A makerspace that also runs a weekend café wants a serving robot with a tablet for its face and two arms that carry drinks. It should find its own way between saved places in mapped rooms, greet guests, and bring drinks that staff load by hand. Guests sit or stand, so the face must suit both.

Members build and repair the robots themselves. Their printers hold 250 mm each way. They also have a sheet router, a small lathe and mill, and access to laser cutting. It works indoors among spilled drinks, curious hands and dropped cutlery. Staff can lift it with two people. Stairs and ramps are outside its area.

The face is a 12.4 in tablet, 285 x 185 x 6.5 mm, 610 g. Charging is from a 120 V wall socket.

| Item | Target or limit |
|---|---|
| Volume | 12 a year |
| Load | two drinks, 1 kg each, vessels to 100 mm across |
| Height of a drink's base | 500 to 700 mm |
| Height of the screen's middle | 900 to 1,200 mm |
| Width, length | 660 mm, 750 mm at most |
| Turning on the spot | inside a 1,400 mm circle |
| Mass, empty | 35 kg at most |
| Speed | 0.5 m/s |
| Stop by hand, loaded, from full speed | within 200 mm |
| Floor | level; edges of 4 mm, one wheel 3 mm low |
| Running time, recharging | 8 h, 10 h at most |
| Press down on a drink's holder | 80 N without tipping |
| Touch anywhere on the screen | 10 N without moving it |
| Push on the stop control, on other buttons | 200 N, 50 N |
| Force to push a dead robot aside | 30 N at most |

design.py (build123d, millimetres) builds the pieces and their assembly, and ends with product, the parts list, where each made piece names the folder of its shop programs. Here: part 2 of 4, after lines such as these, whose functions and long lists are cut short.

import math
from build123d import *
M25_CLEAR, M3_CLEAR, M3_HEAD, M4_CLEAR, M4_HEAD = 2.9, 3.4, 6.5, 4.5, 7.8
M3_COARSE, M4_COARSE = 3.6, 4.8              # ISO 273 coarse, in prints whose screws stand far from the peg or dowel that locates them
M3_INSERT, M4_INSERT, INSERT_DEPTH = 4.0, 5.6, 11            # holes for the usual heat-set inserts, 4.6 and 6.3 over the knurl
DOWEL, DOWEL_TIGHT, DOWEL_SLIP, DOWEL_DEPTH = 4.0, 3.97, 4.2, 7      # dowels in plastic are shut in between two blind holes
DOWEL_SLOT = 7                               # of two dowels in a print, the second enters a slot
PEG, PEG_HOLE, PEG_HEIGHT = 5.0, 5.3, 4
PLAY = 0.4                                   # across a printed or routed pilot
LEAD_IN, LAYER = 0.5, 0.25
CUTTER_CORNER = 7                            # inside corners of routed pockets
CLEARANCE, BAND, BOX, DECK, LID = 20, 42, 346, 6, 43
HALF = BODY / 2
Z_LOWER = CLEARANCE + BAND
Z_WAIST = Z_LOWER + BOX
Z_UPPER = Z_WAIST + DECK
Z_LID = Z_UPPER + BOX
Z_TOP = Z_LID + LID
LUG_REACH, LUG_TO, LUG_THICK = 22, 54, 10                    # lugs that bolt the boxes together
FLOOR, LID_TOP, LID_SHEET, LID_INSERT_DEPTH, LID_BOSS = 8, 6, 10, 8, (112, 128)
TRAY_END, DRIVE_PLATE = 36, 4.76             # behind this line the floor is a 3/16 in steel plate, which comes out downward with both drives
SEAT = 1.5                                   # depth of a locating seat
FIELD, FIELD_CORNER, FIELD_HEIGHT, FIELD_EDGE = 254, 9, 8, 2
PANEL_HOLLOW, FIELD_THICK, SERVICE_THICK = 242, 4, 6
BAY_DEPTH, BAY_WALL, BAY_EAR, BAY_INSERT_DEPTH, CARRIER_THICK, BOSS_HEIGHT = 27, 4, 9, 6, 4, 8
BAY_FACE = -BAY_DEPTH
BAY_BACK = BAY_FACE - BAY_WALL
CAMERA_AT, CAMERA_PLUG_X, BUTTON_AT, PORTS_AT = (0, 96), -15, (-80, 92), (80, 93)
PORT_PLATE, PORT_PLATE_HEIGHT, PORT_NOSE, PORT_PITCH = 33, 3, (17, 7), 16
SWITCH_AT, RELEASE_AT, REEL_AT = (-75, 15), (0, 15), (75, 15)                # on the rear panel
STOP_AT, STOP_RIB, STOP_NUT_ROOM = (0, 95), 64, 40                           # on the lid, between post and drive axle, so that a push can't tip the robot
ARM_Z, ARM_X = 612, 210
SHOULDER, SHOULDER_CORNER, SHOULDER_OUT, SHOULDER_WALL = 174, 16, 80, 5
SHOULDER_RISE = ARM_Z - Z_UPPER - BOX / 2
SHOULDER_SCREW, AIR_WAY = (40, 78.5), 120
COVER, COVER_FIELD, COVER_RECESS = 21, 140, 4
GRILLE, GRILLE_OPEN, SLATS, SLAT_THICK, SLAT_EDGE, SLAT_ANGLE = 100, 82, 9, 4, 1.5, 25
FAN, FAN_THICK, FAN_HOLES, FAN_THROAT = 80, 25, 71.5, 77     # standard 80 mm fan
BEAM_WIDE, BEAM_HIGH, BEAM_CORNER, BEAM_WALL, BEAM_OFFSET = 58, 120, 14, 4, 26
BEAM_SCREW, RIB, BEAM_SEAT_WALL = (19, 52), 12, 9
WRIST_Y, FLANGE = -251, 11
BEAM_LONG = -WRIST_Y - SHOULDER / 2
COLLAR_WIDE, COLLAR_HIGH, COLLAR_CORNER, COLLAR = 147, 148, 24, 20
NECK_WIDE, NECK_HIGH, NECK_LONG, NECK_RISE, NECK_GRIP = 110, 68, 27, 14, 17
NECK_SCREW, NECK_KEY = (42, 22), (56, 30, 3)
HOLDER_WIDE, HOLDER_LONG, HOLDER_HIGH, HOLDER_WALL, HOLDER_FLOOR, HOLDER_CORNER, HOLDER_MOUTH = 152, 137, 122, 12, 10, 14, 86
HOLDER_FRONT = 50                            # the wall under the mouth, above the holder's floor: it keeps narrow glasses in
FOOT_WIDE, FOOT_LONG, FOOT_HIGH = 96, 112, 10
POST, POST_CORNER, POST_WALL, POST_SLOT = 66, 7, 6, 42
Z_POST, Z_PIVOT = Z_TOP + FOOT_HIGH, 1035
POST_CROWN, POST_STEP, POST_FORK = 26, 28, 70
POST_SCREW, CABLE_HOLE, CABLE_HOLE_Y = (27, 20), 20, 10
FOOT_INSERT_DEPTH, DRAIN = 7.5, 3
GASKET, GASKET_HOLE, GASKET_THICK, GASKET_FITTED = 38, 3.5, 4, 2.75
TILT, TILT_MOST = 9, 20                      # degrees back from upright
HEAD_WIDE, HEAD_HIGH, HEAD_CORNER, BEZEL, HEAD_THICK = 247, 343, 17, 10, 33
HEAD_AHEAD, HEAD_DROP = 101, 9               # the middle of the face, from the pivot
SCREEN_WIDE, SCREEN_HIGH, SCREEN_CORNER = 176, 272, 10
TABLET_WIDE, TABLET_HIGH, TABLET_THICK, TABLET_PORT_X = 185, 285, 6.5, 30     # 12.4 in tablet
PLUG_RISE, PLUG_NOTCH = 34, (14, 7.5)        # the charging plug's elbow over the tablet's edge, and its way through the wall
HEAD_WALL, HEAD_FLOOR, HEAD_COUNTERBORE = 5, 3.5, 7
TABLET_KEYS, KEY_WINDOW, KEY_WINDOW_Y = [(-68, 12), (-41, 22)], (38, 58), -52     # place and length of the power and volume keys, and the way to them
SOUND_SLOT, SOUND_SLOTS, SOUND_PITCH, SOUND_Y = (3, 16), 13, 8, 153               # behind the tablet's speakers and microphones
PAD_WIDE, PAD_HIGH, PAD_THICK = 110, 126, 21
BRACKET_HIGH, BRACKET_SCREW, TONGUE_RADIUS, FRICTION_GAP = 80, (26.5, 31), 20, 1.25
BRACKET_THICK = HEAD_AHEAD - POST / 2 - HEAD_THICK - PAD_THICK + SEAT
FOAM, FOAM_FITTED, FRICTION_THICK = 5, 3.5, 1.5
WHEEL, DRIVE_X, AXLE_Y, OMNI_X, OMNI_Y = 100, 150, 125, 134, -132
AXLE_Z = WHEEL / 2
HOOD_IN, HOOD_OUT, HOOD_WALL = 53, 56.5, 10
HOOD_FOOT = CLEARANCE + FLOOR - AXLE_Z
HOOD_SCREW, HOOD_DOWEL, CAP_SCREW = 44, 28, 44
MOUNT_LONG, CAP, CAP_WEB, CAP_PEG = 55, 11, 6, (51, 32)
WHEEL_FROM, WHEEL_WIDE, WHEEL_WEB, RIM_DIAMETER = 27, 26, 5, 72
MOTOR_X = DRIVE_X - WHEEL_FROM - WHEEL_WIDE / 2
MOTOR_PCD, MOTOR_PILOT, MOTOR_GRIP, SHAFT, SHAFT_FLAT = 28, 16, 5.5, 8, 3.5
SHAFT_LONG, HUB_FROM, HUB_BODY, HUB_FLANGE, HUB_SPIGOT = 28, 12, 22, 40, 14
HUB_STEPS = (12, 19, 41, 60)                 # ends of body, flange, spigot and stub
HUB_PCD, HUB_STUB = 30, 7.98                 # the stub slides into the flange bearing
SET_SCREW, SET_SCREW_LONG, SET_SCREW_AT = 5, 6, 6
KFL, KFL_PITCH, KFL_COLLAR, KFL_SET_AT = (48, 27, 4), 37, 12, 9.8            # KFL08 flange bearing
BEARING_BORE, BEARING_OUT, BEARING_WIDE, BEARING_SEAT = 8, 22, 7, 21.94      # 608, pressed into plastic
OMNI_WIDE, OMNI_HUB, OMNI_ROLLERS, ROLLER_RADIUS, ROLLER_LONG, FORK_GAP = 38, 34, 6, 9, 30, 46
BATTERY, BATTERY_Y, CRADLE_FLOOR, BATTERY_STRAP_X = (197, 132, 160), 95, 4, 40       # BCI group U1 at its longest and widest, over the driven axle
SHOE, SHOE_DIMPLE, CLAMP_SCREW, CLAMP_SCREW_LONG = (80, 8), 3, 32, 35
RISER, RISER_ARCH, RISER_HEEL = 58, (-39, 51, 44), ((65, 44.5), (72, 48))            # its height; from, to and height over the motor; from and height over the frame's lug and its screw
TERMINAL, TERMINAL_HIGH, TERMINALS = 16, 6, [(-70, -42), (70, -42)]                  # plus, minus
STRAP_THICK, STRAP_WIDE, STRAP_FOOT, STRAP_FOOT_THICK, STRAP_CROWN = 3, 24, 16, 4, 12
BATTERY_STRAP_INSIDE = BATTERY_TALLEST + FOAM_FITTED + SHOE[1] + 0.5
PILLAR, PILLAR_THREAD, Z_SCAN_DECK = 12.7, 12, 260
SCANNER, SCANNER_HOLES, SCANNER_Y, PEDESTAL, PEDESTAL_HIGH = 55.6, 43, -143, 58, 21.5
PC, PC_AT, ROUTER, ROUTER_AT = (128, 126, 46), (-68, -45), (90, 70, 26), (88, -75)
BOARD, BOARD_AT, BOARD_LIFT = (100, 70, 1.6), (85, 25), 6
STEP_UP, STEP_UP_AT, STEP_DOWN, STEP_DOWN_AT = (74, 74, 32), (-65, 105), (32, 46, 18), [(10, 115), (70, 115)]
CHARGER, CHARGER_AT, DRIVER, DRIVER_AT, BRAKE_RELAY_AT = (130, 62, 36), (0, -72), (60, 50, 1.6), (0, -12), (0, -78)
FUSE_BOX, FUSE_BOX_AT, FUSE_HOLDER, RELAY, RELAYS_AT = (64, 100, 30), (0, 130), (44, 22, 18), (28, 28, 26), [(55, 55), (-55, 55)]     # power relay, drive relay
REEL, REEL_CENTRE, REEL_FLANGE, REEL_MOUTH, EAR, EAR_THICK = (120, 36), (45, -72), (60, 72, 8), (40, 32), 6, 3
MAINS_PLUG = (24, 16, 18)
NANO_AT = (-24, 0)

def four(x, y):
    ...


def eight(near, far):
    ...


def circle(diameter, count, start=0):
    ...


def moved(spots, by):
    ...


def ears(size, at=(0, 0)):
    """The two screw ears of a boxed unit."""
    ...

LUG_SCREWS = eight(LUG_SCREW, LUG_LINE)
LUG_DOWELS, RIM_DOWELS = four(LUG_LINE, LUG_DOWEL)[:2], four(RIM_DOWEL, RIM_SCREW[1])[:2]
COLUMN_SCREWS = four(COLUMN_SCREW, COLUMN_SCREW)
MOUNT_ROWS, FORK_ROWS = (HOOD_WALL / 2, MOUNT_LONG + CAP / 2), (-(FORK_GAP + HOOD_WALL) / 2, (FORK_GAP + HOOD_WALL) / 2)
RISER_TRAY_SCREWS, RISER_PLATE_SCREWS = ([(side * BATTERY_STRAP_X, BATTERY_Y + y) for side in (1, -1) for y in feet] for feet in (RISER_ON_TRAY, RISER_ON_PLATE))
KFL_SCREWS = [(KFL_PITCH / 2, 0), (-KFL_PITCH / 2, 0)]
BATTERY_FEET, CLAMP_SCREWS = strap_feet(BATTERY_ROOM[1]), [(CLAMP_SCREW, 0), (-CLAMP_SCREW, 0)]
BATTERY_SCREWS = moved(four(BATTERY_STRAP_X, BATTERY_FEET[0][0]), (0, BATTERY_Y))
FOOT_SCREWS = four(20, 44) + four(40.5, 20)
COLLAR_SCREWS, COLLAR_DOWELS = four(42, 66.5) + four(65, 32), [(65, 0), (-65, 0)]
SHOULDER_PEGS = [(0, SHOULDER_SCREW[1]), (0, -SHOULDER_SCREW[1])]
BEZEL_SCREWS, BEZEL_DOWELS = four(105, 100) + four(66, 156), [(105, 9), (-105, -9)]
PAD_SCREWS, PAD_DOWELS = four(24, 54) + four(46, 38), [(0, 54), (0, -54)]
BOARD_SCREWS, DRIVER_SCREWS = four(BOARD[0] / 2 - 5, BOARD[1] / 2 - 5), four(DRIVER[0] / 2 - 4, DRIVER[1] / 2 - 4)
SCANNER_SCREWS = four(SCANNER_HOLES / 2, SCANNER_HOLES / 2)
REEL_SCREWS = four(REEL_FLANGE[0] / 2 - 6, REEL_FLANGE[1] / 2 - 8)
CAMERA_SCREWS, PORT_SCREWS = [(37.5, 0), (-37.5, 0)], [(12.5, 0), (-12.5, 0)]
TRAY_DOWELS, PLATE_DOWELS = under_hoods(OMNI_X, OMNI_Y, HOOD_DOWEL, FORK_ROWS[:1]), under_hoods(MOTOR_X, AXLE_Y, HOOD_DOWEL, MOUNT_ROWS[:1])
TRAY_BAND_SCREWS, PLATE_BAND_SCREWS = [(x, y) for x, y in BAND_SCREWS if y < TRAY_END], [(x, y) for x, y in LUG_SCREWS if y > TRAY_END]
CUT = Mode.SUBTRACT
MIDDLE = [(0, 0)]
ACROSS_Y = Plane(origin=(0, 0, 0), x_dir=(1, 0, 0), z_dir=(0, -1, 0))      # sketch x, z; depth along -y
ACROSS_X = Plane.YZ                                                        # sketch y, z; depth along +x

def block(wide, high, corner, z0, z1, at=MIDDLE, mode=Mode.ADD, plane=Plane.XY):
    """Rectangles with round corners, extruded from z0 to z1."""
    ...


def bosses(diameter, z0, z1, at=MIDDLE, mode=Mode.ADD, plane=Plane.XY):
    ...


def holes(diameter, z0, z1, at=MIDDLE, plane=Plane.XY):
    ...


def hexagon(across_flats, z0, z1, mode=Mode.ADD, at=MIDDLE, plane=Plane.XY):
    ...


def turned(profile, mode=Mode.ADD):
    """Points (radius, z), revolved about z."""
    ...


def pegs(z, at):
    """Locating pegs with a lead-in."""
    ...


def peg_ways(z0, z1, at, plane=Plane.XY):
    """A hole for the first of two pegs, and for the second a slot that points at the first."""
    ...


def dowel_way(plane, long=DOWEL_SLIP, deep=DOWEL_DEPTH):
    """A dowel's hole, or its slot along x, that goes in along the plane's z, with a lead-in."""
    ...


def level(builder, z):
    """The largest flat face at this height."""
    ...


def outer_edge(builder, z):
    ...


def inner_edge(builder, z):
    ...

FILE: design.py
# ---------------------------------------------------------------- arms
def make_shoulder_housing():
    root, inside = FIELD_HEIGHT - SEAT, SHOULDER - 2 * SHOULDER_WALL
    beam, pad = ARM_X + BEAM_OFFSET - HALF, BEAM_SEAT_WALL - SHOULDER_WALL
    ribs = eight(*SHOULDER_SCREW) + SHOULDER_PEGS
    with BuildPart() as housing:
        block(SHOULDER, SHOULDER, SHOULDER_CORNER, root, SHOULDER_OUT)
        chamfer(outer_edge(housing, root), LEAD_IN)
        chamfer(outer_edge(housing, SHOULDER_OUT), 1)
        block(inside, inside, SHOULDER_CORNER - SHOULDER_WALL, root, SHOULDER_OUT, mode=CUT)
        # a thicker wall with holes for the beam, and ribs with inserts at both ends
        block(pad, SHOULDER - 2 * SHOULDER_CORNER, 0, root, SHOULDER_OUT, [((pad - inside) / 2, 0)])
        block(RIB, RIB, 0, root, SHOULDER_OUT, ribs)
        holes(M4_INSERT, root, root + INSERT_DEPTH + 1, eight(*SHOULDER_SCREW))
        holes(M4_INSERT, SHOULDER_OUT - INSERT_DEPTH, SHOULDER_OUT, eight(*SHOULDER_SCREW))
        pegs(SHOULDER_OUT, SHOULDER_PEGS)
        holes(M4_COARSE, -SHOULDER / 2, pad - inside / 2, moved(four(BEAM_SCREW[1], BEAM_SCREW[0]), (0, beam)), ACROSS_X)
        peg_ways(-SHOULDER / 2, pad - inside / 2, [(BEAM_SCREW[1], beam), (-BEAM_SCREW[1], beam)], ACROSS_X)
    return housing.part


def make_shoulder_cover():
    field, fan_seat = COVER - COVER_RECESS, 9
    pitch, half, lean = GRILLE_OPEN / (SLATS + 1), SLAT_THICK / 2, (field - 2 * SLAT_EDGE) * math.tan(math.radians(SLAT_ANGLE))
    side = [(lean, 0), (lean, SLAT_EDGE), (0, field - SLAT_EDGE), (0, field)]
    with BuildPart() as cover:
        block(SHOULDER, SHOULDER, SHOULDER_CORNER, 0, COVER)
        fillet(outer_edge(cover, COVER), 3)
        chamfer(outer_edge(cover, 0), 1)
        block(COVER_FIELD, COVER_FIELD, 5, field, COVER, mode=CUT)
        fillet(inner_edge(cover, COVER), 1.5)
        block(GRILLE, GRILLE, 11, field, COVER)
        fillet(cover.faces().filter_by(Plane.XY).group_by(Axis.Z)[-1].sort_by(lambda f: f.bounding_box().size.X)[0].edges(), 2.5)
        block(GRILLE_OPEN, GRILLE_OPEN, 4, fan_seat, COVER, mode=CUT)
        holes(FAN_THROAT, 0, fan_seat)
        with BuildSketch(ACROSS_X) as slats:
            with GridLocations(pitch, 0, SLATS, 1):
                Polygon(*[(y + half, z) for y, z in side], *[(y - half, z) for y, z in reversed(side)], align=None)
            fillet(slats.vertices().group_by(Axis.Y)[-1], 1)
        extrude(amount=GRILLE_OPEN / 2 + 1, both=True)
        holes(M4_COARSE, 0, COVER, eight(*SHOULDER_SCREW))
        peg_ways(0, PEG_HEIGHT + 1, SHOULDER_PEGS)
        holes(M4_INSERT, 0, fan_seat - 2, four(FAN_HOLES / 2, FAN_HOLES / 2))
    return cover.part


def make_arm_beam():
    centre = (BEAM_OFFSET, 0)
    screws, locators = moved(four(*BEAM_SCREW), centre), moved([(0, BEAM_SCREW[1]), (0, -BEAM_SCREW[1])], centre)
    with BuildPart() as beam:
        block(COLLAR_WIDE, COLLAR_HIGH, COLLAR_CORNER, 0, FLANGE)
        fillet(outer_edge(beam, FLANGE), 3)
        chamfer(outer_edge(beam, 0), 1)
        block(BEAM_WIDE, BEAM_HIGH, BEAM_CORNER, FLANGE, BEAM_LONG, [centre])
        # hollow, with ribs for the inserts and pegs at the shoulder
        with BuildSketch():
            with Locations(centre):
                Rectangle(BEAM_WIDE - 2 * BEAM_WALL, BEAM_HIGH - 2 * BEAM_WALL)
            with Locations(*screws, *locators):
                Rectangle(RIB, RIB, mode=CUT)
        extrude(amount=BEAM_LONG, mode=CUT)
        holes(M4_INSERT, BEAM_LONG - INSERT_DEPTH - 2, BEAM_LONG, screws)
        pegs(BEAM_LONG, locators)
        holes(M4_CLEAR, 0, FLANGE, COLLAR_SCREWS)
        for spot, long in zip(COLLAR_DOWELS, (DOWEL_SLIP, DOWEL_SLOT)):
            dowel_way(Plane((*spot, 0)), long)
    return beam.part


def neck_key(plane, grow=0.0, mode=Mode.ADD):
    """The tapered key between neck and holder."""
    wide, high, deep = NECK_KEY
    with BuildSketch(plane) as base:
        Rectangle(wide + grow, high + grow)
    extrude(base.sketch, deep + grow, taper=45, mode=mode)


def make_wrist_collar():
    end, screws = COLLAR + NECK_LONG, moved(four(*NECK_SCREW), (0, NECK_RISE))
    with BuildPart() as collar:
        block(COLLAR_WIDE, COLLAR_HIGH, COLLAR_CORNER, 0, COLLAR)
        chamfer(outer_edge(collar, COLLAR), 5)
        chamfer(outer_edge(collar, 0), 1)
        block(NECK_WIDE, NECK_HIGH, 8, COLLAR, end, [(0, NECK_RISE)])
        neck_key(Plane((0, NECK_RISE, end)))
        # screws into the holder, inserts and dowels for the beam
        holes(M4_CLEAR, 0, end, screws)
        holes(M4_HEAD, 0, end - NECK_GRIP, screws)
        holes(M4_INSERT, 0, INSERT_DEPTH, COLLAR_SCREWS)
        holes(DOWEL_TIGHT, 0, DOWEL_DEPTH, COLLAR_DOWELS)
    return collar.part


def make_holder():
    back, keyed = HOLDER_LONG / 2, HOLDER_HIGH / 2 + NECK_RISE
    with BuildPart() as holder:
        block(HOLDER_WIDE, HOLDER_LONG, HOLDER_CORNER, 0, HOLDER_HIGH)
        chamfer(outer_edge(holder, 0), 2)
        block(HOLDER_WIDE - 2 * HOLDER_WALL, HOLDER_LONG - 2 * HOLDER_WALL, 8, HOLDER_FLOOR, HOLDER_HIGH, mode=CUT)
        fillet(outer_edge(holder, HOLDER_FLOOR), 3)
        block(HOLDER_MOUTH, 2 * HOLDER_HIGH, 9, back - HOLDER_WALL - 1, back, [(0, HOLDER_HIGH + HOLDER_FLOOR + HOLDER_FRONT)], CUT, ACROSS_Y)
        lips = [e for e in holder.edges().filter_by(Axis.Y).group_by(Axis.Z)[-1] if abs(abs(e.center().X) - HOLDER_MOUTH / 2) < 0.01]
        fillet(lips, 7)
        fillet(level(holder, HOLDER_HIGH).edges().filter_by(lambda e: abs(e.center().X) > HOLDER_MOUTH / 2 + 8 or e.center().Y > 0), 3)
        neck_key(Plane((0, back, keyed), x_dir=(1, 0, 0), z_dir=(0, -1, 0)), PLAY, CUT)
        holes(M4_INSERT, -back, 9.5 - back, moved(four(*NECK_SCREW), (0, keyed)), ACROSS_Y)
    return holder.part


# ---------------------------------------------------------------- post and head
def make_post_foot():
    # apart from the post, which alone fills the printer's height
    with BuildPart() as foot:
        block(FOOT_WIDE, FOOT_LONG, 8, -SEAT, FOOT_HIGH)
        fillet(outer_edge(foot, FOOT_HIGH), 2)
        chamfer(outer_edge(foot, -SEAT), LEAD_IN)
        block(POST_SLOT - PLAY, POST - 2 * POST_WALL - PLAY, 1, FOOT_HIGH, FOOT_HIGH + 6)
        chamfer(outer_edge(foot, FOOT_HIGH + 6), 0.8)
        holes(CABLE_HOLE, -SEAT, FOOT_HIGH + 6, [(0, CABLE_HOLE_Y)])
        holes(M4_CLEAR, -SEAT, FOOT_HIGH, FOOT_SCREWS + four(*POST_SCREW))
        holes(M4_HEAD, -SEAT, FOOT_HIGH - 7, four(*POST_SCREW))
        # the gasket's pocket, and over it a drain that lets what runs down the post out at the back
        holes(GASKET + 2, -SEAT, GASKET_FITTED - SEAT, [(0, CABLE_HOLE_Y)])
        holes(DRAIN, -FOOT_LONG / 2, -CABLE_HOLE_Y, [(0, FOOT_HIGH / 2)], ACROSS_Y)
    return foot.part


def make_foot_gasket():
    # self-adhesive closed-cell foam, squeezed on the lid; the tablet's lead is drawn through it before its lower plug is crimped on
    with BuildPart() as gasket:
        bosses(GASKET, 0, GASKET_THICK)
        holes(GASKET_HOLE, 0, GASKET_THICK)
    return gasket.part


def make_post():
    pivot, half = Z_PIVOT - Z_POST, POST / 2
    sin, cos = math.sin(math.radians(TILT_MOST)), math.cos(math.radians(TILT_MOST))

    def on_stop(along):
        """A point of the slope that the bracket lies on at full tilt."""
        return (-half * cos + along * sin, pivot + half * sin + along * cos)

    with BuildPart() as post:
        block(POST, POST, POST_CORNER, 0, pivot + POST_CROWN)
        with BuildSketch(ACROSS_X) as side:
            Polygon((-half, 0), (half, 0), (half, pivot - POST_STEP), (POST_CROWN, pivot - POST_STEP), (POST_CROWN, pivot + POST_CROWN),
                    on_stop((POST_CROWN - half * sin) / cos), on_stop(8), (-half, pivot - 8), align=None)
            fillet(side.vertices().group_by(Axis.Y)[-1].sort_by(Axis.X)[-1], POST_CROWN - 2)
        extrude(amount=half, both=True, mode=Mode.INTERSECT)
        block(POST_SLOT, POST - 2 * POST_WALL, 0, 0, pivot, mode=CUT)
        # long cheeks, which the knob draws onto the friction washers
        block(POST_SLOT, 2 * POST_FORK, 6, -half, half, [(0, pivot)], CUT, ACROSS_Y)
        chamfer([e for e in post.edges() if abs(abs(e.center().X) - POST_SLOT / 2) < 0.01 and e.center().Z > pivot + 10], 1)
        holes(6.4, -half, half, [(0, pivot)], ACROSS_X)
        hexagon(10.3, -half, 4 - half, CUT, [(0, pivot)], ACROSS_X)                # holds the M6 bolt's head
        holes(M4_INSERT, 0, INSERT_DEPTH, four(*POST_SCREW))
    return post.part


def make_tilt_bracket():
    # z = 0 lies on the head's pad, and the pivot is behind it
    pivot, tongue = -BRACKET_THICK - POST / 2, POST_SLOT / 2 - FRICTION_GAP
    with BuildPart() as bracket:
        block(POST, BRACKET_HIGH, 7, -BRACKET_THICK, 0)
        chamfer(outer_edge(bracket, 0), LEAD_IN)
        block(2 * tongue, 2 * TONGUE_RADIUS, 0, pivot, -BRACKET_THICK, [(0, HEAD_DROP)])
        bosses(2 * TONGUE_RADIUS, -tongue, tongue, [(HEAD_DROP, pivot)], plane=ACROSS_X)
        holes(6.3, -tongue, tongue, [(HEAD_DROP, pivot)], ACROSS_X)
        holes(M4_CLEAR, -BRACKET_THICK, 0, four(*BRACKET_SCREW))
        holes(M4_HEAD, -BRACKET_THICK, 4.5 - BRACKET_THICK, four(*BRACKET_SCREW))
    return bracket.part


def make_friction_washer():
    with BuildPart() as washer:
        bosses(2 * TONGUE_RADIUS - 4, 0, FRICTION_THICK)
        holes(7, 0, FRICTION_THICK)
    return washer.part


def make_head_pad():
    with BuildPart() as pad:
        block(PAD_WIDE, PAD_HIGH, 10, -PAD_THICK, 0)
        fillet(outer_edge(pad, -PAD_THICK), 2)
        chamfer(outer_edge(pad, 0), LEAD_IN)
        block(POST + PLAY, BRACKET_HIGH + PLAY, 7, -PAD_THICK, SEAT - PAD_THICK, mode=CUT)
        block(36, 46, 6, -PAD_THICK, 0, mode=CUT)
        holes(M4_CLEAR, -PAD_THICK, 0, PAD_SCREWS)
        holes(DOWEL_SLIP, -DOWEL_DEPTH, 0, PAD_DOWELS)
        holes(M4_INSERT, -PAD_THICK, SEAT - PAD_THICK + INSERT_DEPTH, four(*BRACKET_SCREW))
    return pad.part


def make_head_bezel():
    # routed from sheet, since it is longer than the printer
    with BuildPart() as bezel:
        block(HEAD_WIDE, HEAD_HIGH, HEAD_CORNER, -BEZEL, 0)
        block(SCREEN_WIDE, SCREEN_HIGH, SCREEN_CORNER, -BEZEL, 0, mode=CUT)
        fillet(outer_edge(bezel, 0), 5)
        fillet(inner_edge(bezel, 0), 4)
        # inserts and dowels from behind
        holes(M3_INSERT, -BEZEL, DOWEL_DEPTH - BEZEL, BEZEL_SCREWS)
        holes(DOWEL_TIGHT, -BEZEL, DOWEL_DEPTH - BEZEL, BEZEL_DOWELS)
    return bezel.part


def head_shell(side):
    """The upper (1) or lower (-1) half of the head's back; pad and bezel are screwed across both."""
    # in halves, since a whole one is longer than the printer, and with a chamfer where it lies on the bed
    floor, cushion = HEAD_FLOOR - HEAD_THICK, -BEZEL - TABLET_THICK - FOAM_FITTED
    wide, high = HEAD_WIDE - 2 * HEAD_WALL, HEAD_HIGH - 2 * HEAD_WALL
    with BuildPart() as shell:
        block(HEAD_WIDE, HEAD_HIGH, HEAD_CORNER, -HEAD_THICK, -BEZEL)
        chamfer(outer_edge(shell, -HEAD_THICK), 2.5)
        # lugs take the screws and locate the tablet; a raised middle carries the foam and the pad's inserts
        with BuildSketch(Plane.XY.offset(floor)) as room:
            RectangleRounded(wide, high, HEAD_CORNER - HEAD_WALL)
            with Locations(*[(math.copysign(wide / 2, x), y) for x, y in BEZEL_SCREWS[:4]]):
                RectangleRounded(wide - TABLET_WIDE - PLAY, 18, 5, mode=CUT)
            with Locations((wide / 2, 0), (-wide / 2, 0)):
                RectangleRounded(wide - TABLET_WIDE - PLAY, 34, 5, mode=CUT)
            with Locations(*[(x, math.copysign(high / 2, y)) for x, y in BEZEL_SCREWS[4:]]):
                RectangleRounded(18, high - TABLET_HIGH - PLAY, 5, mode=CUT)
        extrude(amount=-BEZEL - floor, mode=CUT)
        block(PAD_WIDE + 10, PAD_HIGH + 10, 14, floor, cushion)
        block(PLUG_NOTCH[0], 2 * HEAD_WALL + 2, 0, -BEZEL - PLUG_NOTCH[1], -BEZEL, [(TABLET_PORT_X, HEAD_HIGH / 2)], CUT)      # the charging plug
        # a finger's way to the tablet's keys, on the robot's right, and slots for its sound
        block(KEY_WINDOW[0] + 1, KEY_WINDOW[1] + 6, 3, floor, cushion, [((KEY_WINDOW[0] + 5 - HEAD_WIDE) / 2, KEY_WINDOW_Y)])
        block(2 * KEY_WINDOW[0], KEY_WINDOW[1], 6, -HEAD_THICK, -BEZEL, [(-HEAD_WIDE / 2, KEY_WINDOW_Y)], CUT)
        block(*SOUND_SLOT, 1.4, -HEAD_THICK, floor, [((k - (SOUND_SLOTS - 1) / 2) * SOUND_PITCH, side * SOUND_Y) for k in range(SOUND_SLOTS)], CUT)
        holes(M4_INSERT, -HEAD_THICK, cushion, PAD_SCREWS)
        holes(DOWEL_TIGHT, -HEAD_THICK, DOWEL_DEPTH - HEAD_THICK, PAD_DOWELS)
        holes(M3_COARSE, -HEAD_THICK, -BEZEL, BEZEL_SCREWS)
        holes(M3_HEAD, -HEAD_THICK, HEAD_COUNTERBORE - HEAD_THICK, BEZEL_SCREWS)
        holes(DOWEL + PLAY, -BEZEL - DOWEL_DEPTH, -BEZEL, BEZEL_DOWELS)
        block(HEAD_HIGH, HEAD_HIGH, 0, -HEAD_THICK, 0, [(0, -side * HEAD_HIGH / 2)], CUT)
    return shell.part


def make_head_back():
    return head_shell(1)


def make_lower_head_back():
    return head_shell(-1)


def make_tablet_pad():
    with BuildPart() as pad:
        block(PAD_WIDE, PAD_HIGH, 10, 0, FOAM)
        block(PAD_WIDE - 36, PAD_HIGH - 36, 6, 0, FOAM, mode=CUT)
    return pad.part


def make_controller_board():
    # carrier for an Arduino Nano, with the stop circuit, the power latch and a keyed socket for each lead
    with BuildPart() as board:
        block(BOARD[0], BOARD[1], 0, 0, BOARD[2])
        holes(3.2, 0, BOARD[2], BOARD_SCREWS)
    return board.part


# ---------------------------------------------------------------- standard parts
def socket_screw(d, length):
    head, key = {2.5: (4.5, 2), 3: (5.5, 2.5), 4: (7, 3), 8: (13, 6)}[d]
    with BuildPart() as screw:
        turned([(0, -length), (0.39 * d, -length), (d / 2, 0.11 * d - length), (d / 2, 0), (head / 2, 0), (head / 2, 0.9 * d), (head / 2 - 0.09 * d, d), (0, d)])
        hexagon(key, 0.45 * d, d, CUT)
    return screw.part


def button_screw(length, flange=0.0):
    """M4 to ISO 7380, with a collar of this height in its flanged form."""
    with BuildPart() as screw:
        with BuildSketch(Plane.XZ):
            with BuildLine():
                collar = [(4.7, 0), (4.7, flange), (3.7, flange)] if flange else [(3.8, 0), (3.8, 0.3)]
                Polyline((1.6, 2.2 + flange), (0, 2.2 + flange), (0, -length), (1.55, -length), (2, 0.45 - length), (2, 0), *collar)
                RadiusArc(collar[-1], (1.6, 2.2 + flange), -4.2)
            make_face()
        revolve(axis=Axis.Z)
        hexagon(2.5, 0.8 + flange, 2.2 + flange, CUT)
    return screw.part


def ring(outside, bore, z0, z1):
    with BuildPart() as tube:
        bosses(outside, z0, z1)
        holes(bore, z0, z1)
    return tube.part


def dowel(length):
    with BuildPart() as pin:
        bosses(DOWEL, 0, length)
        chamfer(pin.edges().filter_by(GeomType.CIRCLE), 0.3)
    return pin.part

def nut(d, across_flats, height, collar=0.0):
    with BuildPart() as body:
        hexagon(across_flats, 0, height)
        if collar:
            bosses(across_flats - 1, height, height + collar)
        holes(d, 0, height + collar)
    return body.part


def set_screw(d, length):
    with BuildPart() as screw:
        turned([(0, -length), (0.38 * d, -length), (d / 2, 0.12 * d - length), (d / 2, 0), (0, 0)])
        hexagon(d / 2, -0.39 * length, 0, CUT)
    return screw.part


def make_flange_bearing():
    long, wide, thick = KFL
    with BuildPart() as housing:
        with BuildSketch() as flange:
            Circle(wide / 2)
            Polygon(*[(x * KFL_PITCH / 2 + x * 2.4, y * 4.9) for x, y in ((1, -1), (1, 1))], (5.8, 12.1), (-5.8, 12.1),
                    *[(x * KFL_PITCH / 2 + x * 2.4, y * 4.9) for x, y in ((-1, 1), (-1, -1))], (-5.8, -12.1), (5.8, -12.1), align=None)
            with Locations(*KFL_SCREWS):
                Circle((long - KFL_PITCH) / 2)
        extrude(flange.sketch, thick)
        bosses(24, thick, 7.5)
        holes(KFL_COLLAR + 0.2, 0, 7.5)
        holes(5, 0, thick, KFL_SCREWS)
    return housing.part


def make_flange_bearing_ring():
    with BuildPart() as inner:
        bosses(KFL_COLLAR, 1, 12)
        holes(BEARING_BORE, 1, 12)
        holes(3, 0, KFL_COLLAR / 2, [(0, KFL_SET_AT)], ACROSS_Y)                   # one of its two set screws
    return inner.part


def make_pivot_bolt():
    with BuildPart() as bolt:
        hexagon(10, 0, 4)
        turned([(0, -70), (2.4, -70), (3, -69.4), (3, 0), (0, 0)])
    return bolt.part


def make_clamp_screw():
    # M4 to ISO 4017
    with BuildPart() as screw:
        hexagon(7, 0, 2.8)
        turned([(0, -CLAMP_SCREW_LONG), (1.55, -CLAMP_SCREW_LONG), (2, 0.45 - CLAMP_SCREW_LONG), (2, 0), (0, 0)])
    return screw.part


def make_star_knob():
    with BuildPart() as knob:
        bosses(25, 7, 16)
        holes(8, 7, 16, circle(29, 6))
        fillet(knob.edges().filter_by(Axis.Z).filter_by(lambda e: e.center().X ** 2 + e.center().Y ** 2 > 150 and abs(e.center().Y) > 0.1), 1)
        bosses(13, 0, 7)
        holes(6, 0, 11)
    return knob.part


# ---------------------------------------------------------------- bought units, outsides only
def make_gear_motor():
    with BuildPart() as motor:
        turned([(0, 2), (MOTOR_PILOT / 2, 2), (MOTOR_PILOT / 2, 0), (18, 0), (18, -41), (17, -41), (17, -43), (18, -43), (18, -93), (16.5, -93), (16.5, -105), (15.5, -106), (0, -106)])
        block(14, 6, 0, -104, -96, [(0, 17)])                                      # encoder socket
        bosses(5, -20, -16, [(5, -86), (-5, -86)], plane=ACROSS_Y)                 # lead grommets
        holes(SHAFT + 0.04, -10, 2)
        holes(4, -8, 0, circle(MOTOR_PCD, 4, 45))
    return motor.part


def make_motor_shaft():
    with BuildPart() as shaft:
        turned([(0, -10), (SHAFT / 2 - 0.01, -10), (SHAFT / 2 - 0.01, SHAFT_LONG - 0.8), (SHAFT / 2 - 0.8, SHAFT_LONG), (0, SHAFT_LONG)])
        block(SHAFT, 2, 0, 8, SHAFT_LONG, [(0, -SHAFT_FLAT - 1)], CUT)
    return shaft.part


def make_wheel_rim():
    web = HUB_FROM + HUB_STEPS[1]
    with BuildPart() as rim:
        bosses(RIM_DIAMETER, WHEEL_FROM, WHEEL_FROM + WHEEL_WIDE)
        holes(RIM_DIAMETER - 8, WHEEL_FROM, web)
        holes(RIM_DIAMETER - 8, web + WHEEL_WEB, WHEEL_FROM + WHEEL_WIDE)
        holes(HUB_SPIGOT + 0.1, web, web + WHEEL_WEB)
        holes(M4_CLEAR, web, web + WHEEL_WEB, circle(HUB_PCD, 4, 45))
        holes(8, web, web + WHEEL_WEB, circle(52, 8))
    return rim.part


def make_tyre():
    # it sinks 2 mm under its load, so both driven wheels keep their grip over 4 mm of twist in the floor; drawn round
    with BuildPart() as tyre:
        bosses(WHEEL, WHEEL_FROM, WHEEL_FROM + WHEEL_WIDE)
        fillet(tyre.edges().filter_by(GeomType.CIRCLE), 5)
        holes(RIM_DIAMETER, WHEEL_FROM, WHEEL_FROM + WHEEL_WIDE)
    return tyre.part


def roller_places():
    """Two staggered rows of rollers, each with its own z along its pin."""
    row = OMNI_WIDE / 2 - ROLLER_RADIUS - 0.5
    return [Rot(0, 0, 360 / OMNI_ROLLERS * (k + stagger)) * Pos(0, ROLLER_RADIUS - WHEEL / 2, side * row) * Rot(0, 90, 0)
            for side, stagger in ((1, 0), (-1, 0.5)) for k in range(OMNI_ROLLERS)]


def make_omni_core():
    row = OMNI_WIDE / 2 - ROLLER_RADIUS - 0.5
    with BuildPart() as core:
        bosses(32, -OMNI_HUB / 2, OMNI_HUB / 2)
        for side, start in ((1, 0), (-1, 30)):
            with BuildSketch(Plane.XY.offset(side * row)):
                Circle(30)
                with PolarLocations(38, OMNI_ROLLERS, start):
                    Rectangle(21, 7)
            extrude(amount=4, both=True)
        with Locations(*roller_places()):
            Cylinder(1.5, ROLLER_LONG + 12)
        holes(BEARING_OUT - 4, -OMNI_HUB / 2, OMNI_HUB / 2)
        holes(BEARING_SEAT, OMNI_HUB / 2 - BEARING_WIDE, OMNI_HUB / 2)
        holes(BEARING_SEAT, -OMNI_HUB / 2, BEARING_WIDE - OMNI_HUB / 2)
    return core.part


def make_omni_roller():
    half = ROLLER_LONG / 2
    end = math.sqrt((WHEEL / 2) ** 2 - half ** 2) - WHEEL / 2 + ROLLER_RADIUS
    with BuildPart() as roller:
        with BuildSketch(Plane.XZ):
            with BuildLine():
                Polyline((end, half), (1.52, half), (1.52, -half), (end, -half))
                ThreePointArc((end, -half), (ROLLER_RADIUS, 0), (end, half))
            make_face()
        revolve(axis=Axis.Z)
    return roller.part


def make_battery():
    wide, long, high = BATTERY
    with BuildPart() as battery:
        block(wide, long, 5, 0, high)
        fillet(outer_edge(battery, high), 3)
        bosses(TERMINAL, high, high + TERMINAL_HIGH, TERMINALS)                    # M6 terminals
    return battery.part


def make_terminal_boot():
    grip = TERMINAL / 2 - 0.3
    with BuildPart() as boot:
        turned([(grip, 0), (grip + 2.5, 0), (grip + 2.5, TERMINAL_HIGH + 2), (4, TERMINAL_HIGH + 6), (1.7, TERMINAL_HIGH + 6), (1.7, TERMINAL_HIGH), (grip, TERMINAL_HIGH)])
    return boot.part


def cased(size, screws, studs=(), fins=0):
    """A boxed unit with screw ears, terminal studs and cooling fins on top."""
    wide, long, high = size
    with BuildPart() as unit:
        block(wide, long, 3, 0, high)
        block(12, 4 * EAR, 3, 0, EAR_THICK, [(x, y - math.copysign(EAR + 1, y)) for x, y in screws])
        holes(M3_CLEAR, 0, EAR_THICK, screws)
        if fins:
            block(3, long - 28, 0, high - 6, high, [((k - (fins - 1) / 2) * 6, 0) for k in range(fins)], CUT)
        if studs:
            bosses(7, high, high + 5, studs)
    return unit.part


def make_fuse_box():
    with BuildPart() as box:
        add(cased(FUSE_BOX, ears(FUSE_BOX), [(0, 37), (0, -37), (18, -37), (-18, -37)]))
        block(19, 5, 1, FUSE_BOX[2], FUSE_BOX[2] + 6, [(x, y) for x in (14, -14) for y in (-16, 2, 20)])      # ATO blade fuses
    return box.part


def make_fuse_box_cover():
    wide, long, high = FUSE_BOX
    with BuildPart() as cover:
        block(wide, long, 3, high, high + 11)
        fillet(outer_edge(cover, high + 11), 2)
        block(wide - 3, long - 3, 1.5, high, high + 9.5, mode=CUT)
    return cover.part


def make_driver_board():
    with BuildPart() as board:
        block(DRIVER[0], DRIVER[1], 2, 0, DRIVER[2])
        holes(3.2, 0, DRIVER[2], DRIVER_SCREWS)
        block(40, 9, 0, DRIVER[2], 12, [(0, 4.5 - DRIVER[1] / 2)])                 # screw terminals: supply, ground, motor
        block(18, 7, 0, DRIVER[2], 9, [(0, DRIVER[1] / 2 - 3.5)])                  # signal socket
    return board.part


def make_driver_heat_sink():
    with BuildPart() as sink:
        block(42, 28, 0, DRIVER[2], 24, [(0, 1)])
        block(4, 28, 0, 6, 24, [(x, 1) for x in range(-17, 18, 7)[:5]], CUT)
    return sink.part


def make_microcontroller():
    # Arduino Nano: two rows of 15 pins, 15.24 mm apart, with its USB socket toward -x
    with BuildPart() as module:
        block(38.1, 2.5, 0, 0, 8.5, [(0, 7.62), (0, -7.62)])
        block(43.2, 17.8, 1, 8.5, 10.1)
        block(8, 7.7, 0, 10.1, 14, [(-19, 0)])
        block(7, 7, 0, 10.1, 11.1)
    return module.part


def make_mini_pc():
    wide, long, high = PC
    with BuildPart() as pc:
        block(wide, long, 8, 0, high)
        fillet(outer_edge(pc, high), 3)
        block(13, 6, 0, -long / 2, 1 - long / 2, [(x, 30) for x in (-45, -20, 5, 30)], CUT, ACROSS_Y)         # USB and network sockets
        holes(6, -long / 2, 1 - long / 2, [(48, 14)], ACROSS_Y)                                             # 19 V jack
        block(2.5, 22, 0, long / 2 - 1.5, long / 2, [(x, 22) for x in range(-45, 46, 6)], CUT, ACROSS_Y)     # vents
    return pc.part


def make_router():
    wide, long, high = ROUTER
    with BuildPart() as router:
        block(wide, long, 8, 0, high)
        fillet(outer_edge(router, high), 3)
        block(13, 9, 0, long / 2 - 1, long / 2, [(-22, 13), (22, 13)], CUT, ACROSS_Y)                        # network and USB-C sockets
    return router.part


def make_scanner():
    with BuildPart() as scanner:
        block(SCANNER, SCANNER, 7, 0, 23)
        turned([(0, 23), (23, 23), (22, 39.3), (20, 41.3), (0, 41.3)])
        holes(2.5, 0, 6, SCANNER_SCREWS)
    return scanner.part


def make_camera():
    with BuildPart() as camera:
        block(91, 28, 4, 0, 17.5)
        fillet(outer_edge(camera, 17.5), 1.5)
        holes(7, 17.2, 17.5, [(-37.5, 0), (0, 0), (37.5, 0)])
        holes(4, 0, 6, CAMERA_SCREWS)
        block(11, 24, 5, 5, 13, [(CAMERA_PLUG_X, -22)])                            # angled USB-C plug
        bosses(13, 14, 20, [(18, 9)], plane=ACROSS_Y)                              # cap in the 1/4-20 socket
    return camera.part


def make_usb_ports():
    noses, front = [(0, PORT_PITCH / 2), (0, -PORT_PITCH / 2)], BAY_WALL + PORT_PLATE_HEIGHT
    with BuildPart() as ports:
        block(PORT_PLATE, 28, 3, -EAR_THICK, 0)
        block(PORT_NOSE[0], 26, 2, -24, -EAR_THICK)
        block(*PORT_NOSE, 2, 0, front, noses)
        block(8.4, 2.6, 1.2, front - 6, front, noses[:1], CUT)                     # USB-C
        block(12.5, 5.1, 0, front - 6, front, noses[1:], CUT)                      # USB-A
        holes(M3_CLEAR, -EAR_THICK, 0, PORT_SCREWS)
    return ports.part


def panel_switch(thread, bezel, bezel_high, behind):
    """A switch body for a round hole, with its bezel on z = 0."""
    with BuildPart() as body:
        turned([(0, bezel_high), (bezel / 2 - 1, bezel_high), (bezel / 2, bezel_high - 1), (bezel / 2, 0), (thread / 2, 0), (thread / 2, -14),
                (thread / 2 - 1.5, -14), (thread / 2 - 1.5, -behind), (0, -behind)])
    return body.part


def make_button_cap():
    with BuildPart() as cap:
        bosses(12, 2, 3)
    return cap.part


def make_release_cap():
    with BuildPart() as cap:
        bosses(22, 8, 11)
        fillet(outer_edge(cap, 11), 1)
    return cap.part


def make_stop_mushroom():
    with BuildPart() as cap:
        turned([(0, 8), (10, 8), (10, 17), (20, 19), (20, 25), (14, 29), (0, 30)])
    return cap.part


def make_switch_knob():
    with BuildPart() as knob:
        bosses(24, 8, 13)
        block(9, 36, 4, 13, 28)
    return knob.part


def make_cord_reel():
    # a cassette for a panel, on z = 0: the drum stands on edge, and the cord runs straight out through a mouth with rollers
    with BuildPart() as reel:
        block(*REEL_FLANGE[:2], 6, -REEL_FLANGE[2], 0)
        block(*REEL_MOUTH, CUTTER_CORNER, REEL_CENTRE[1], SERVICE_THICK)
        bosses(REEL[0], -REEL[1] / 2, REEL[1] / 2, [REEL_CENTRE], plane=ACROSS_X)
        block(MAINS_PLUG[0] + 4, MAINS_PLUG[1] + 4, 6, -4, SERVICE_THICK, mode=CUT)
        holes(10.4, -30, 0)
        holes(4, -REEL_FLANGE[2], 0, REEL_SCREWS)
    return reel.part


def make_mains_plug():
    # the reel's spring draws it into the mouth
    wide, high, long = MAINS_PLUG
    with BuildPart() as plug:
        bosses(10, -16, -4)
        block(wide, high, 5, -4, long - 4)
        block(1.5, 6.3, 0, long - 4, long + 12, [(6.35, 0), (-6.35, 0)])           # NEMA 1-15
    return plug.part


def make_fan():
    with BuildPart() as fan:
        block(FAN, FAN, 5, 0, FAN_THICK)
        holes(FAN_THROAT, 0, FAN_THICK)
        holes(M4_CLEAR, 0, FAN_THICK, four(FAN_HOLES / 2, FAN_HOLES / 2))
        bosses(32, 2, FAN_THICK)
        block(FAN - 1, 4, 0, FAN_THICK - 2.5, FAN_THICK)
        block(4, FAN - 1, 0, FAN_THICK - 2.5, FAN_THICK)
        with Locations(*[Rot(0, 0, 360 / 7 * k) * Pos(24.5, 0, 11) * Rot(40, 0, 0) for k in range(7)]):
            Box(23, 19, 1.2)
    return fan.part


def make_tablet():
    with BuildPart() as tablet:
        block(TABLET_WIDE, TABLET_HIGH, 9, -TABLET_THICK, 0)
        block(8.3, 2.5, 1.2, -TABLET_HIGH / 2, 7 - TABLET_HIGH / 2, [(TABLET_PORT_X, -TABLET_THICK / 2)], CUT, ACROSS_Y)  # USB-C
        for y, long in TABLET_KEYS:
            block(long, 2.2, 1, -TABLET_WIDE / 2 - 0.7, -TABLET_WIDE / 2, [(y, -TABLET_THICK / 2)], plane=ACROSS_X)
    return tablet.part


def make_tablet_plug():
    # z runs up from the tablet's edge
    with BuildPart() as plug:
        block(8.3, 2.5, 1.2, -6.5, 0)
        block(12, 6.2, 3, 0, PLUG_RISE)
        block(26, 9.5, 4.5, -12, 3.5, [(0, PLUG_RISE)], plane=ACROSS_Y)
    return plug.part


# ---------------------------------------------------------------- where things stand
FRONT, LEFT, REAR, RIGHT = range(4)
FLIP = Rot(180, 0, 0)
UP, DOWN = [0, 0, 1], [0, 0, -1]


def facing(side):
    """Turns z to point out of this side of the robot, with y up."""
    return Rot(0, 0, 90 * side) * Rot(90, 0, 0)


def panel_place(side, floor):
    return Pos(0, 0, floor + BOX / 2) * facing(side) * Pos(0, 0, HALF)


def behind(panel, z=0):
    """A carrier's place on the back of a panel."""
    return panel * Pos(0, 0, z) * Rot(0, 180, 0)


def point(place, x=0, y=0, z=0):
    return (place * Pos(x, y, z)).position


def outward(place, z=1):
    return [round(v, 6) for v in point(place, z=z) - point(place)]


TRAY, WAIST, SCAN_DECK = Pos(0, 0, CLEARANCE), Pos(0, 0, Z_WAIST), Pos(0, 0, Z_SCAN_DECK)
TRAY_FLOOR, DECK_TOP = Pos(0, 0, CLEARANCE + FLOOR), Pos(0, 0, Z_UPPER)
UPSIDE_DOWN = Rot(0, 0, 90) * FLIP
SEGMENTS = [Pos(0, 0, z) * Rot(0, 0, 90 * k) * way for z, way in ((Z_LOWER, Pos()), (Z_WAIST, UPSIDE_DOWN), (Z_UPPER, Pos()), (Z_LID, UPSIDE_DOWN)) for k in range(4)]
TRAY_BANDS, LID_BANDS = ([Pos(0, 0, z) * Rot(0, 0, 90 * k) * way for k in range(4)] for z, way in ((Z_LOWER, UPSIDE_DOWN), (Z_LID, Pos())))
LOWER_PANELS = [panel_place(side, Z_LOWER) for side in range(4)]
UPPER_PANELS = [panel_place(side, Z_UPPER) for side in range(4)]
CARRIERS = [behind(panel) for panel in LOWER_PANELS]
CHEST, BACK = UPPER_PANELS[FRONT], UPPER_PANELS[REAR]
SIDES = {"left": (1, LEFT), "right": (-1, RIGHT)}
DRIVES = [Pos(x * MOTOR_X, AXLE_Y, AXLE_Z) * facing(side) for x, side in SIDES.values()]
OMNIS = [Pos(x * OMNI_X, OMNI_Y, AXLE_Z) * facing(side) for x, side in SIDES.values()]
MOTORS = [drive * Rot(0, 0, 90 * x) for drive, (x, side) in zip(DRIVES, SIDES.values())]        # their leads point forward
HUBS = [drive * Pos(0, 0, HUB_FROM) for drive in DRIVES]
SET_SCREWS = [hub * Rot(0, 0, turn) * Pos(0, -tip - SET_SCREW_LONG, SET_SCREW_AT) * Rot(90, 0, 0) for hub in HUBS for turn, tip in ((0, SHAFT_FLAT), (90, SHAFT / 2 - 0.01))]
FLANGE_BEARINGS = [drive * Pos(0, 0, MOUNT_LONG + CAP_WEB) for drive in DRIVES]
COLLAR_SET_SCREWS = [bearing * Rot(0, 0, 180) * Pos(0, -HUB_STUB / 2 - 3, KFL_SET_AT) * Rot(90, 0, 0) for bearing in FLANGE_BEARINGS]
BEARINGS = [omni * Pos(0, 0, z) for omni in OMNIS for z in (-OMNI_HUB / 2, OMNI_HUB / 2 - BEARING_WIDE)]
FORKS = [Pos(x * OMNI_X, OMNI_Y, AXLE_Z) * facing(LEFT) for x, side in SIDES.values()]
AXLE_NUTS, AXLE_HEADS = ([omni * way * Pos(0, 0, FORK_GAP / 2 + HOOD_WALL) for omni in OMNIS] for way in (Pos(), FLIP))
WASHER = 1.6

RISERS = [TRAY_FLOOR * Pos(x, BATTERY_Y) * facing(LEFT) for x in (BATTERY_STRAP_X, -BATTERY_STRAP_X)]
RISER_TOP = TRAY_FLOOR * Pos(0, 0, RISER)
BATTERY_PLACE = RISER_TOP * Pos(0, BATTERY_Y, CRADLE_FLOOR)
CHARGE_FUSE_PLACE, MAIN_FUSE_PLACE = (BATTERY_PLACE * Pos(x, 0, BATTERY_STRAP_INSIDE + STRAP_CROWN) for x in (BATTERY_STRAP_X, -BATTERY_STRAP_X))
TERMINAL_PLACES = [BATTERY_PLACE * Pos(*at, BATTERY[2]) for at in TERMINALS]
BATTERY_STRAPS = [BATTERY_PLACE * Pos(x, 0, 0) * facing(LEFT) for x in (BATTERY_STRAP_X, -BATTERY_STRAP_X)]
SHOES = [hoop * Pos(0, BATTERY[2] + FOAM_FITTED, 0) * Rot(-90, 0, 0) for hoop in BATTERY_STRAPS]
PC_PLACE, ROUTER_PLACE = DECK_TOP * Pos(*PC_AT, -SEAT), DECK_TOP * Pos(*ROUTER_AT, -SEAT)
PC_STRAP, ROUTER_STRAP = DECK_TOP * Pos(*PC_AT) * facing(FRONT), DECK_TOP * Pos(*ROUTER_AT) * facing(FRONT)
STRAP_PADS = [hoop * Pos(0, height + FOAM_FITTED, 0) * Rot(90, 0, 0)
              for hoop, height in ((BATTERY_STRAPS[0], BATTERY[2]), (BATTERY_STRAPS[1], BATTERY[2]), (PC_STRAP, PC[2] - SEAT), (ROUTER_STRAP, ROUTER[2] - SEAT))]
PEDESTAL_PLACE = SCAN_DECK * Pos(0, SCANNER_Y, DECK - SEAT)
SCANNER_PLACE = PEDESTAL_PLACE * Pos(0, 0, PEDESTAL_HIGH)
BOARD_PLACE = DECK_TOP * Pos(*BOARD_AT, BOARD_LIFT)
NANO_PLACE = BOARD_PLACE * Pos(*NANO_AT, BOARD[2])
STEP_UP_PLACE, STEP_DOWN_PLACES = DECK_TOP * Pos(*STEP_UP_AT), [DECK_TOP * Pos(*at) for at in STEP_DOWN_AT]
DRIVER_PLACES = [CARRIERS[side] * Pos(*DRIVER_AT, BOSS_HEIGHT) for side in (LEFT, RIGHT)]
BRAKE_RELAY_PLACES = [CARRIERS[side] * Pos(*BRAKE_RELAY_AT, BOSS_HEIGHT) for side in (LEFT, RIGHT)]
CHARGER_CARRIER = behind(BACK, FIELD_HEIGHT - SERVICE_THICK)
CHARGER_PLACE = CHARGER_CARRIER * Pos(*CHARGER_AT, BOSS_HEIGHT)
FUSE_STAND = TRAY_FLOOR * facing(FRONT)
FUSE_BOX_PLACE, POWER_RELAY_PLACE, RELAY_PLACE = (FUSE_STAND * Pos(*at, BOSS_HEIGHT) for at in (FUSE_BOX_AT, *RELAYS_AT))
CAMERA_PLACE, BUTTON_PLACE, PORTS_PLACE = CHEST * Pos(*CAMERA_AT, BAY_FACE), CHEST * Pos(*BUTTON_AT, BAY_FACE), CHEST * Pos(*PORTS_AT, BAY_BACK)
STOP_PLACE = Pos(*STOP_AT, Z_TOP)
SWITCH_PLACE, RELEASE_PLACE = (BACK * Pos(*at, FIELD_HEIGHT) for at in (SWITCH_AT, RELEASE_AT))
REEL_PLACE = BACK * Pos(*REEL_AT, FIELD_HEIGHT - SERVICE_THICK)
BEHIND_BAY, BEHIND_FIELD = Pos(0, 0, -BAY_WALL) * FLIP, Pos(0, 0, -SERVICE_THICK) * FLIP

SHOULDERS = [UPPER_PANELS[side] * Pos(0, SHOULDER_RISE) for x, side in SIDES.values()]
HOUSINGS = [SHOULDERS[0], SHOULDERS[1] * Rot(0, 0, 180)]
COVERS = [shoulder * Pos(0, 0, SHOULDER_OUT) for shoulder in SHOULDERS]
FANS = [cover * FLIP for cover in COVERS]
BEAMS = [Location(Plane((x * ARM_X, WRIST_Y, ARM_Z), x_dir=(x, 0, 0), z_dir=(0, 1, 0))) for x, side in SIDES.values()]
COLLARS = [Pos(x * ARM_X, WRIST_Y, ARM_Z) * facing(FRONT) for x, side in SIDES.values()]
HOLDERS = [Pos(x * ARM_X, WRIST_Y - COLLAR - NECK_LONG - HOLDER_LONG / 2, ARM_Z - HOLDER_HIGH / 2) for x, side in SIDES.values()]

PIVOT = Pos(0, 0, Z_PIVOT) * facing(LEFT)
HEAD = Pos(0, 0, Z_PIVOT) * Rot(-TILT, 0, 0) * Pos(0, -HEAD_AHEAD, -HEAD_DROP) * facing(FRONT)
PAD = HEAD * Pos(0, 0, -HEAD_THICK)
BRACKET = PAD * Pos(0, 0, SEAT - PAD_THICK)
TABLET_PLUG = HEAD * Pos(TABLET_PORT_X, TABLET_HIGH / 2, -BEZEL - TABLET_THICK / 2) * Rot(-90, 0, 0)

# ---------------------------------------------------------------- fasteners, joins and the order of assembly
fasteners, joins = {}, []
INSERT_M3, INSERT_M4, INSERT_SHORT = "Insert M3x5", "Insert M4x8", "Insert M4x6"


def named(piece, *numbers):
    return [f"{piece}-{n}" for n in numbers]


def put(copies, way=None, travel=40):
    step = {"put": [copies] if isinstance(copies, str) else list(copies)}
    return step | {"from": list(way), "travel": travel} if way else step


def group(name, steps, way, travel):
    """Built aside, and put in as one."""
    return [{"group": name, "steps": steps}, put("@" + name, way, travel)]


def fit(piece, face, spots=MIDDLE, pressed_in=None, travel=60):
    """The step that puts a fastener at each spot of a face, from above it. pressed_in: its host, or a function that names it."""
    have = fasteners.setdefault(piece, [])
    copies = named(piece, *range(len(have) + 1, len(have) + len(spots) + 1))
    have += [face * Pos(x, y) for x, y in spots]
    if pressed_in:
        joins.extend([copy, pressed_in(point(face, *spot, -1)) if callable(pressed_in) else pressed_in, "press"] for copy, spot in zip(copies, spots))
    return put(copies, outward(face), travel)


def inserts(piece, face, spots, host):
    return fit(piece, face, spots, host, 12)


def screws(piece, face, spots, grip):
    """Screws whose heads bear so far above the face that holds their threads."""
    return fit(piece, face * Pos(0, 0, grip), spots, travel=int(piece.rpartition("x")[2]) + 2)


def dowels(piece, face, spots, host, sunk=6):
    return fit(piece, face * Pos(0, 0, -sunk), spots, host, 20)


def mirrored(spots):
    """The same spots, seen from the other side of a face that FLIP has turned over."""
    return [(x, -y) for x, y in spots]


RINGS = [named("Frame segment", 1, 2, 3, 4), named("Waist segment", 1, 2, 3, 4), named("Frame segment", 5, 6, 7, 8), named("Top segment", 1, 2, 3, 4)]


def quarter_of(p):
    return int(math.atan2(p.Y, p.X) % (2 * math.pi) // (math.pi / 2))


def segment_at(p):
    return RINGS[sum(p.Z > z for z in (Z_LOWER + BOX / 2, Z_WAIST, Z_UPPER + BOX / 2))][quarter_of(p)]


def band_at(piece):
    return lambda p: f"{piece}-{quarter_of(p) + 1}"


def frame_ring(ring):
    """Four segments slide down each other's dovetails, dry; the upper ring of a box stands on the lower's tongues and is screwed to its columns."""
    steps = [put(copy, UP, BOX / 2 + 20) for copy in RINGS[ring]]
    if ring % 2:
        middle = Pos(0, 0, (Z_LOWER, Z_UPPER)[ring // 2] + BOX / 2)
        return [inserts(INSERT_M4, middle, COLUMN_SCREWS, segment_at), *steps, screws("Flanged screw M4x16", middle, COLUMN_SCREWS, LUG_THICK)]
    return steps


def band(piece, sheet, face, seam, insert, spots):
    """Four quarters are screwed to the face of their sheet, and take the frame's inserts and dowels in their seam."""
    pins = LUG_DOWELS if outward(seam) == UP else mirrored(LUG_DOWELS)
    return [inserts(insert, face, spots, sheet), *[put(copy, outward(face), 100) for copy in named(piece, 1, 2, 3, 4)], screws("Screw M4x16", face, spots, LUG_THICK),
            inserts(INSERT_M4, seam, LUG_SCREWS, band_at(piece)), dowels("Dowel 4x12", seam, pins, band_at(piece))]


def hood_face(place):
    """The underside of a motor mount or omni fork: x along the robot, y along the axle."""
    return place * Pos(0, HOOD_FOOT, 0) * Rot(90, 0, 0)


def hood_spots(rows):
    return [(side * HOOD_SCREW, row) for row in rows for side in (1, -1)]


bodies = {"base": ["Base tray-1"]}


def drive_unit(n, name):
    # the set screws and the wheel's and motor's screws have a nylon locking patch
    place, hub = DRIVES[n - 1], HUBS[n - 1]
    out, mount, cap, foot = outward(place), f"Motor mount-{n}", f"Bearing cap-{n}", hood_face(place)
    cap_face, cap_spots = place * Pos(0, 0, MOUNT_LONG), four(CAP_SCREW, CAP_SCREW)[:2]
    wheel_screws = screws("Screw M4x12", hub * Pos(0, 0, HUB_STEPS[1]), circle(HUB_PCD, 4, 45), WHEEL_WEB)
    set_screws = named("Set screw", 2 * n - 1, 2 * n)
    bearing = FLANGE_BEARINGS[n - 1]
    bodies[f"{name} wheel"] = [f"{piece}-{n}" for piece in ("Motor shaft", "Wheel hub", "Wheel rim", "Tyre", "Flange bearing ring", "Collar set screw")] + set_screws + wheel_screws["put"]
    return group(f"{name} drive", [
        put(mount), inserts(INSERT_M4, cap_face, cap_spots, mount), inserts(INSERT_M4, foot, hood_spots(MOUNT_ROWS[:1]), mount),
        put([f"Gear motor-{n}", f"Motor shaft-{n}"], outward(place, -1)), screws("Screw M4x12", place, circle(MOTOR_PCD, 4, 45), MOTOR_GRIP),
        put(f"Wheel hub-{n}", out, 70), *[put(copy, outward(seat), 15) for copy, seat in zip(set_screws, SET_SCREWS[2 * n - 2:])],
        put([f"Wheel rim-{n}", f"Tyre-{n}"], out, 60), wheel_screws,
        *group(f"{name} cap", [put(cap), inserts(INSERT_M4, foot, hood_spots(MOUNT_ROWS[1:]), cap), inserts(INSERT_SHORT, bearing, KFL_SCREWS, cap)], out, 30),
        screws("Screw M4x20", cap_face, cap_spots, CAP),
    ], UP, 100) + [
        # the flange bearing goes on last, by hand, and is tightened where the stub puts it
        screws("Button screw M4x12", foot, hood_spots(MOUNT_ROWS), DRIVE_PLATE), put([f"Flange bearing-{n}", f"Flange bearing ring-{n}"], out, 20),
        screws("Screw M4x10", bearing, KFL_SCREWS, KFL[2]), put(f"Collar set screw-{n}", UP, 5)]


def drive_axle():
    """Built on the bench, where every screw of it is in the open; it goes in from below past the battery's risers, and comes out the same way."""
    under, spots = TRAY_FLOOR * FLIP, mirrored(PLATE_BAND_SCREWS)
    return [inserts(INSERT_M4, under, spots, band_at("Tray band")),
            *group("drive axle", [put("Drive plate-1"), dowels("Dowel 4x12", TRAY_FLOOR, PLATE_DOWELS, "Drive plate-1"), *drive_unit(1, "left"), *drive_unit(2, "right")], DOWN, 100),
            screws("Button screw M4x12", under, spots + mirrored(RISER_PLATE_SCREWS), DRIVE_PLATE)]


def omni_wheel(n, name):
    """The wheel is bolted into its fork, whose locknut is drawn just snug, and the fork is screwed to the tray."""
    core, fork, foot, out, inward = f"Omni core-{n}", f"Omni fork-{n}", hood_face(FORKS[n - 1]), outward(OMNIS[n - 1]), outward(OMNIS[n - 1], -1)
    rollers = named("Omni roller", *range(2 * OMNI_ROLLERS * (n - 1) + 1, 2 * OMNI_ROLLERS * n + 1))
    outer, inner, spacers = (named(piece, 2 * n - 1, 2 * n) for piece in ("Bearing outer ring", "Bearing inner ring", "Side spacer"))
    bodies[f"{name} omni"] = [core, *rollers, *outer]        # each roller also turns on its own pin
    joins.extend([copy, core, "press"] for copy in outer)
    return [*group(f"{name} fork", [
        put(fork), inserts(INSERT_M4, foot, hood_spots(FORK_ROWS), fork),
        *group(f"{name} omni wheel", [put([core, *rollers]), put([outer[0], inner[0]], inward, 15), put(f"Centre spacer-{n}", out, 35), put([outer[1], inner[1]], out, 15)], DOWN, 80),
        put(spacers, DOWN, 40), put(f"Axle washer-{n}", inward, 10), put(f"Axle bolt-{n}", inward, 90), put(f"Axle washer-{n + 2}", out, 20), put(f"Axle nut-{n}", out, 20),
    ], UP, 100), screws("Button screw M4x16", foot, hood_spots(FORK_ROWS), FLOOR)]


def strap_unit(name, copy, pad):
    joins.append([f"Strap pad-{pad}", copy, "glue"])
    return group(name, [put(copy), put(f"Strap pad-{pad}", DOWN, 30)], UP, 190)


def battery_clamp(n, fuse, place):
    """The shoe is laid on the battery, and the strap goes over it with its fuse holder."""
    hoop, shoe, pad = (f"{piece}-{n}" for piece in ("Battery strap", "Battery shoe", "Strap pad"))
    under = BATTERY_STRAPS[n - 1] * Pos(0, BATTERY_STRAP_INSIDE, 0) * Rot(90, 0, 0)
    joins.append([pad, shoe, "glue"])
    return [*group(f"shoe {n}", [put(shoe), put(pad, DOWN, 30)], UP, 30),
            *group(f"battery strap {n}", [put(hoop), inserts(INSERT_M4, under, CLAMP_SCREWS, hoop), inserts(INSERT_M3, place, ears(FUSE_HOLDER), hoop),
                                          put(fuse, UP), screws("Screw M3x8", place, ears(FUSE_HOLDER), EAR_THICK)], UP, 190)]


def battery_unit():
    # the clamp screws are threaded up to the head, so that they reach down to the lowest case; they have a nylon locking patch
    under, steps = TRAY_FLOOR * FLIP, []
    for n, side in ((1, 1), (2, -1)):
        riser, feet, tops = f"Battery riser-{n}", *([(x, y) for x, y in spots if x * side > 0] for spots in (RISER_TRAY_SCREWS + RISER_PLATE_SCREWS, BATTERY_SCREWS))
        steps += group(f"riser {n}", [put(riser), inserts(INSERT_M4, under, mirrored(feet), riser), inserts(INSERT_M4, RISER_TOP, tops, riser)], UP, 200)
    return [*steps, screws("Button screw M4x16", under, mirrored(RISER_TRAY_SCREWS), FLOOR),
            put("Battery cradle-1", UP, 160), put("Battery-1", UP, 160), put(named("Terminal boot", 1, 2), UP, 15),
            *battery_clamp(1, "Charge fuse-1", CHARGE_FUSE_PLACE), *battery_clamp(2, "Main fuse-1", MAIN_FUSE_PLACE),
            screws("Screw M4x16", RISER_TOP, BATTERY_SCREWS, CRADLE_FLOOR + STRAP_FOOT_THICK),
            *[screws(f"Screw M4x{CLAMP_SCREW_LONG}", shoe, CLAMP_SCREWS, SHOE[1] - SHOE_DIMPLE + CLAMP_SCREW_LONG) for shoe in SHOES]]
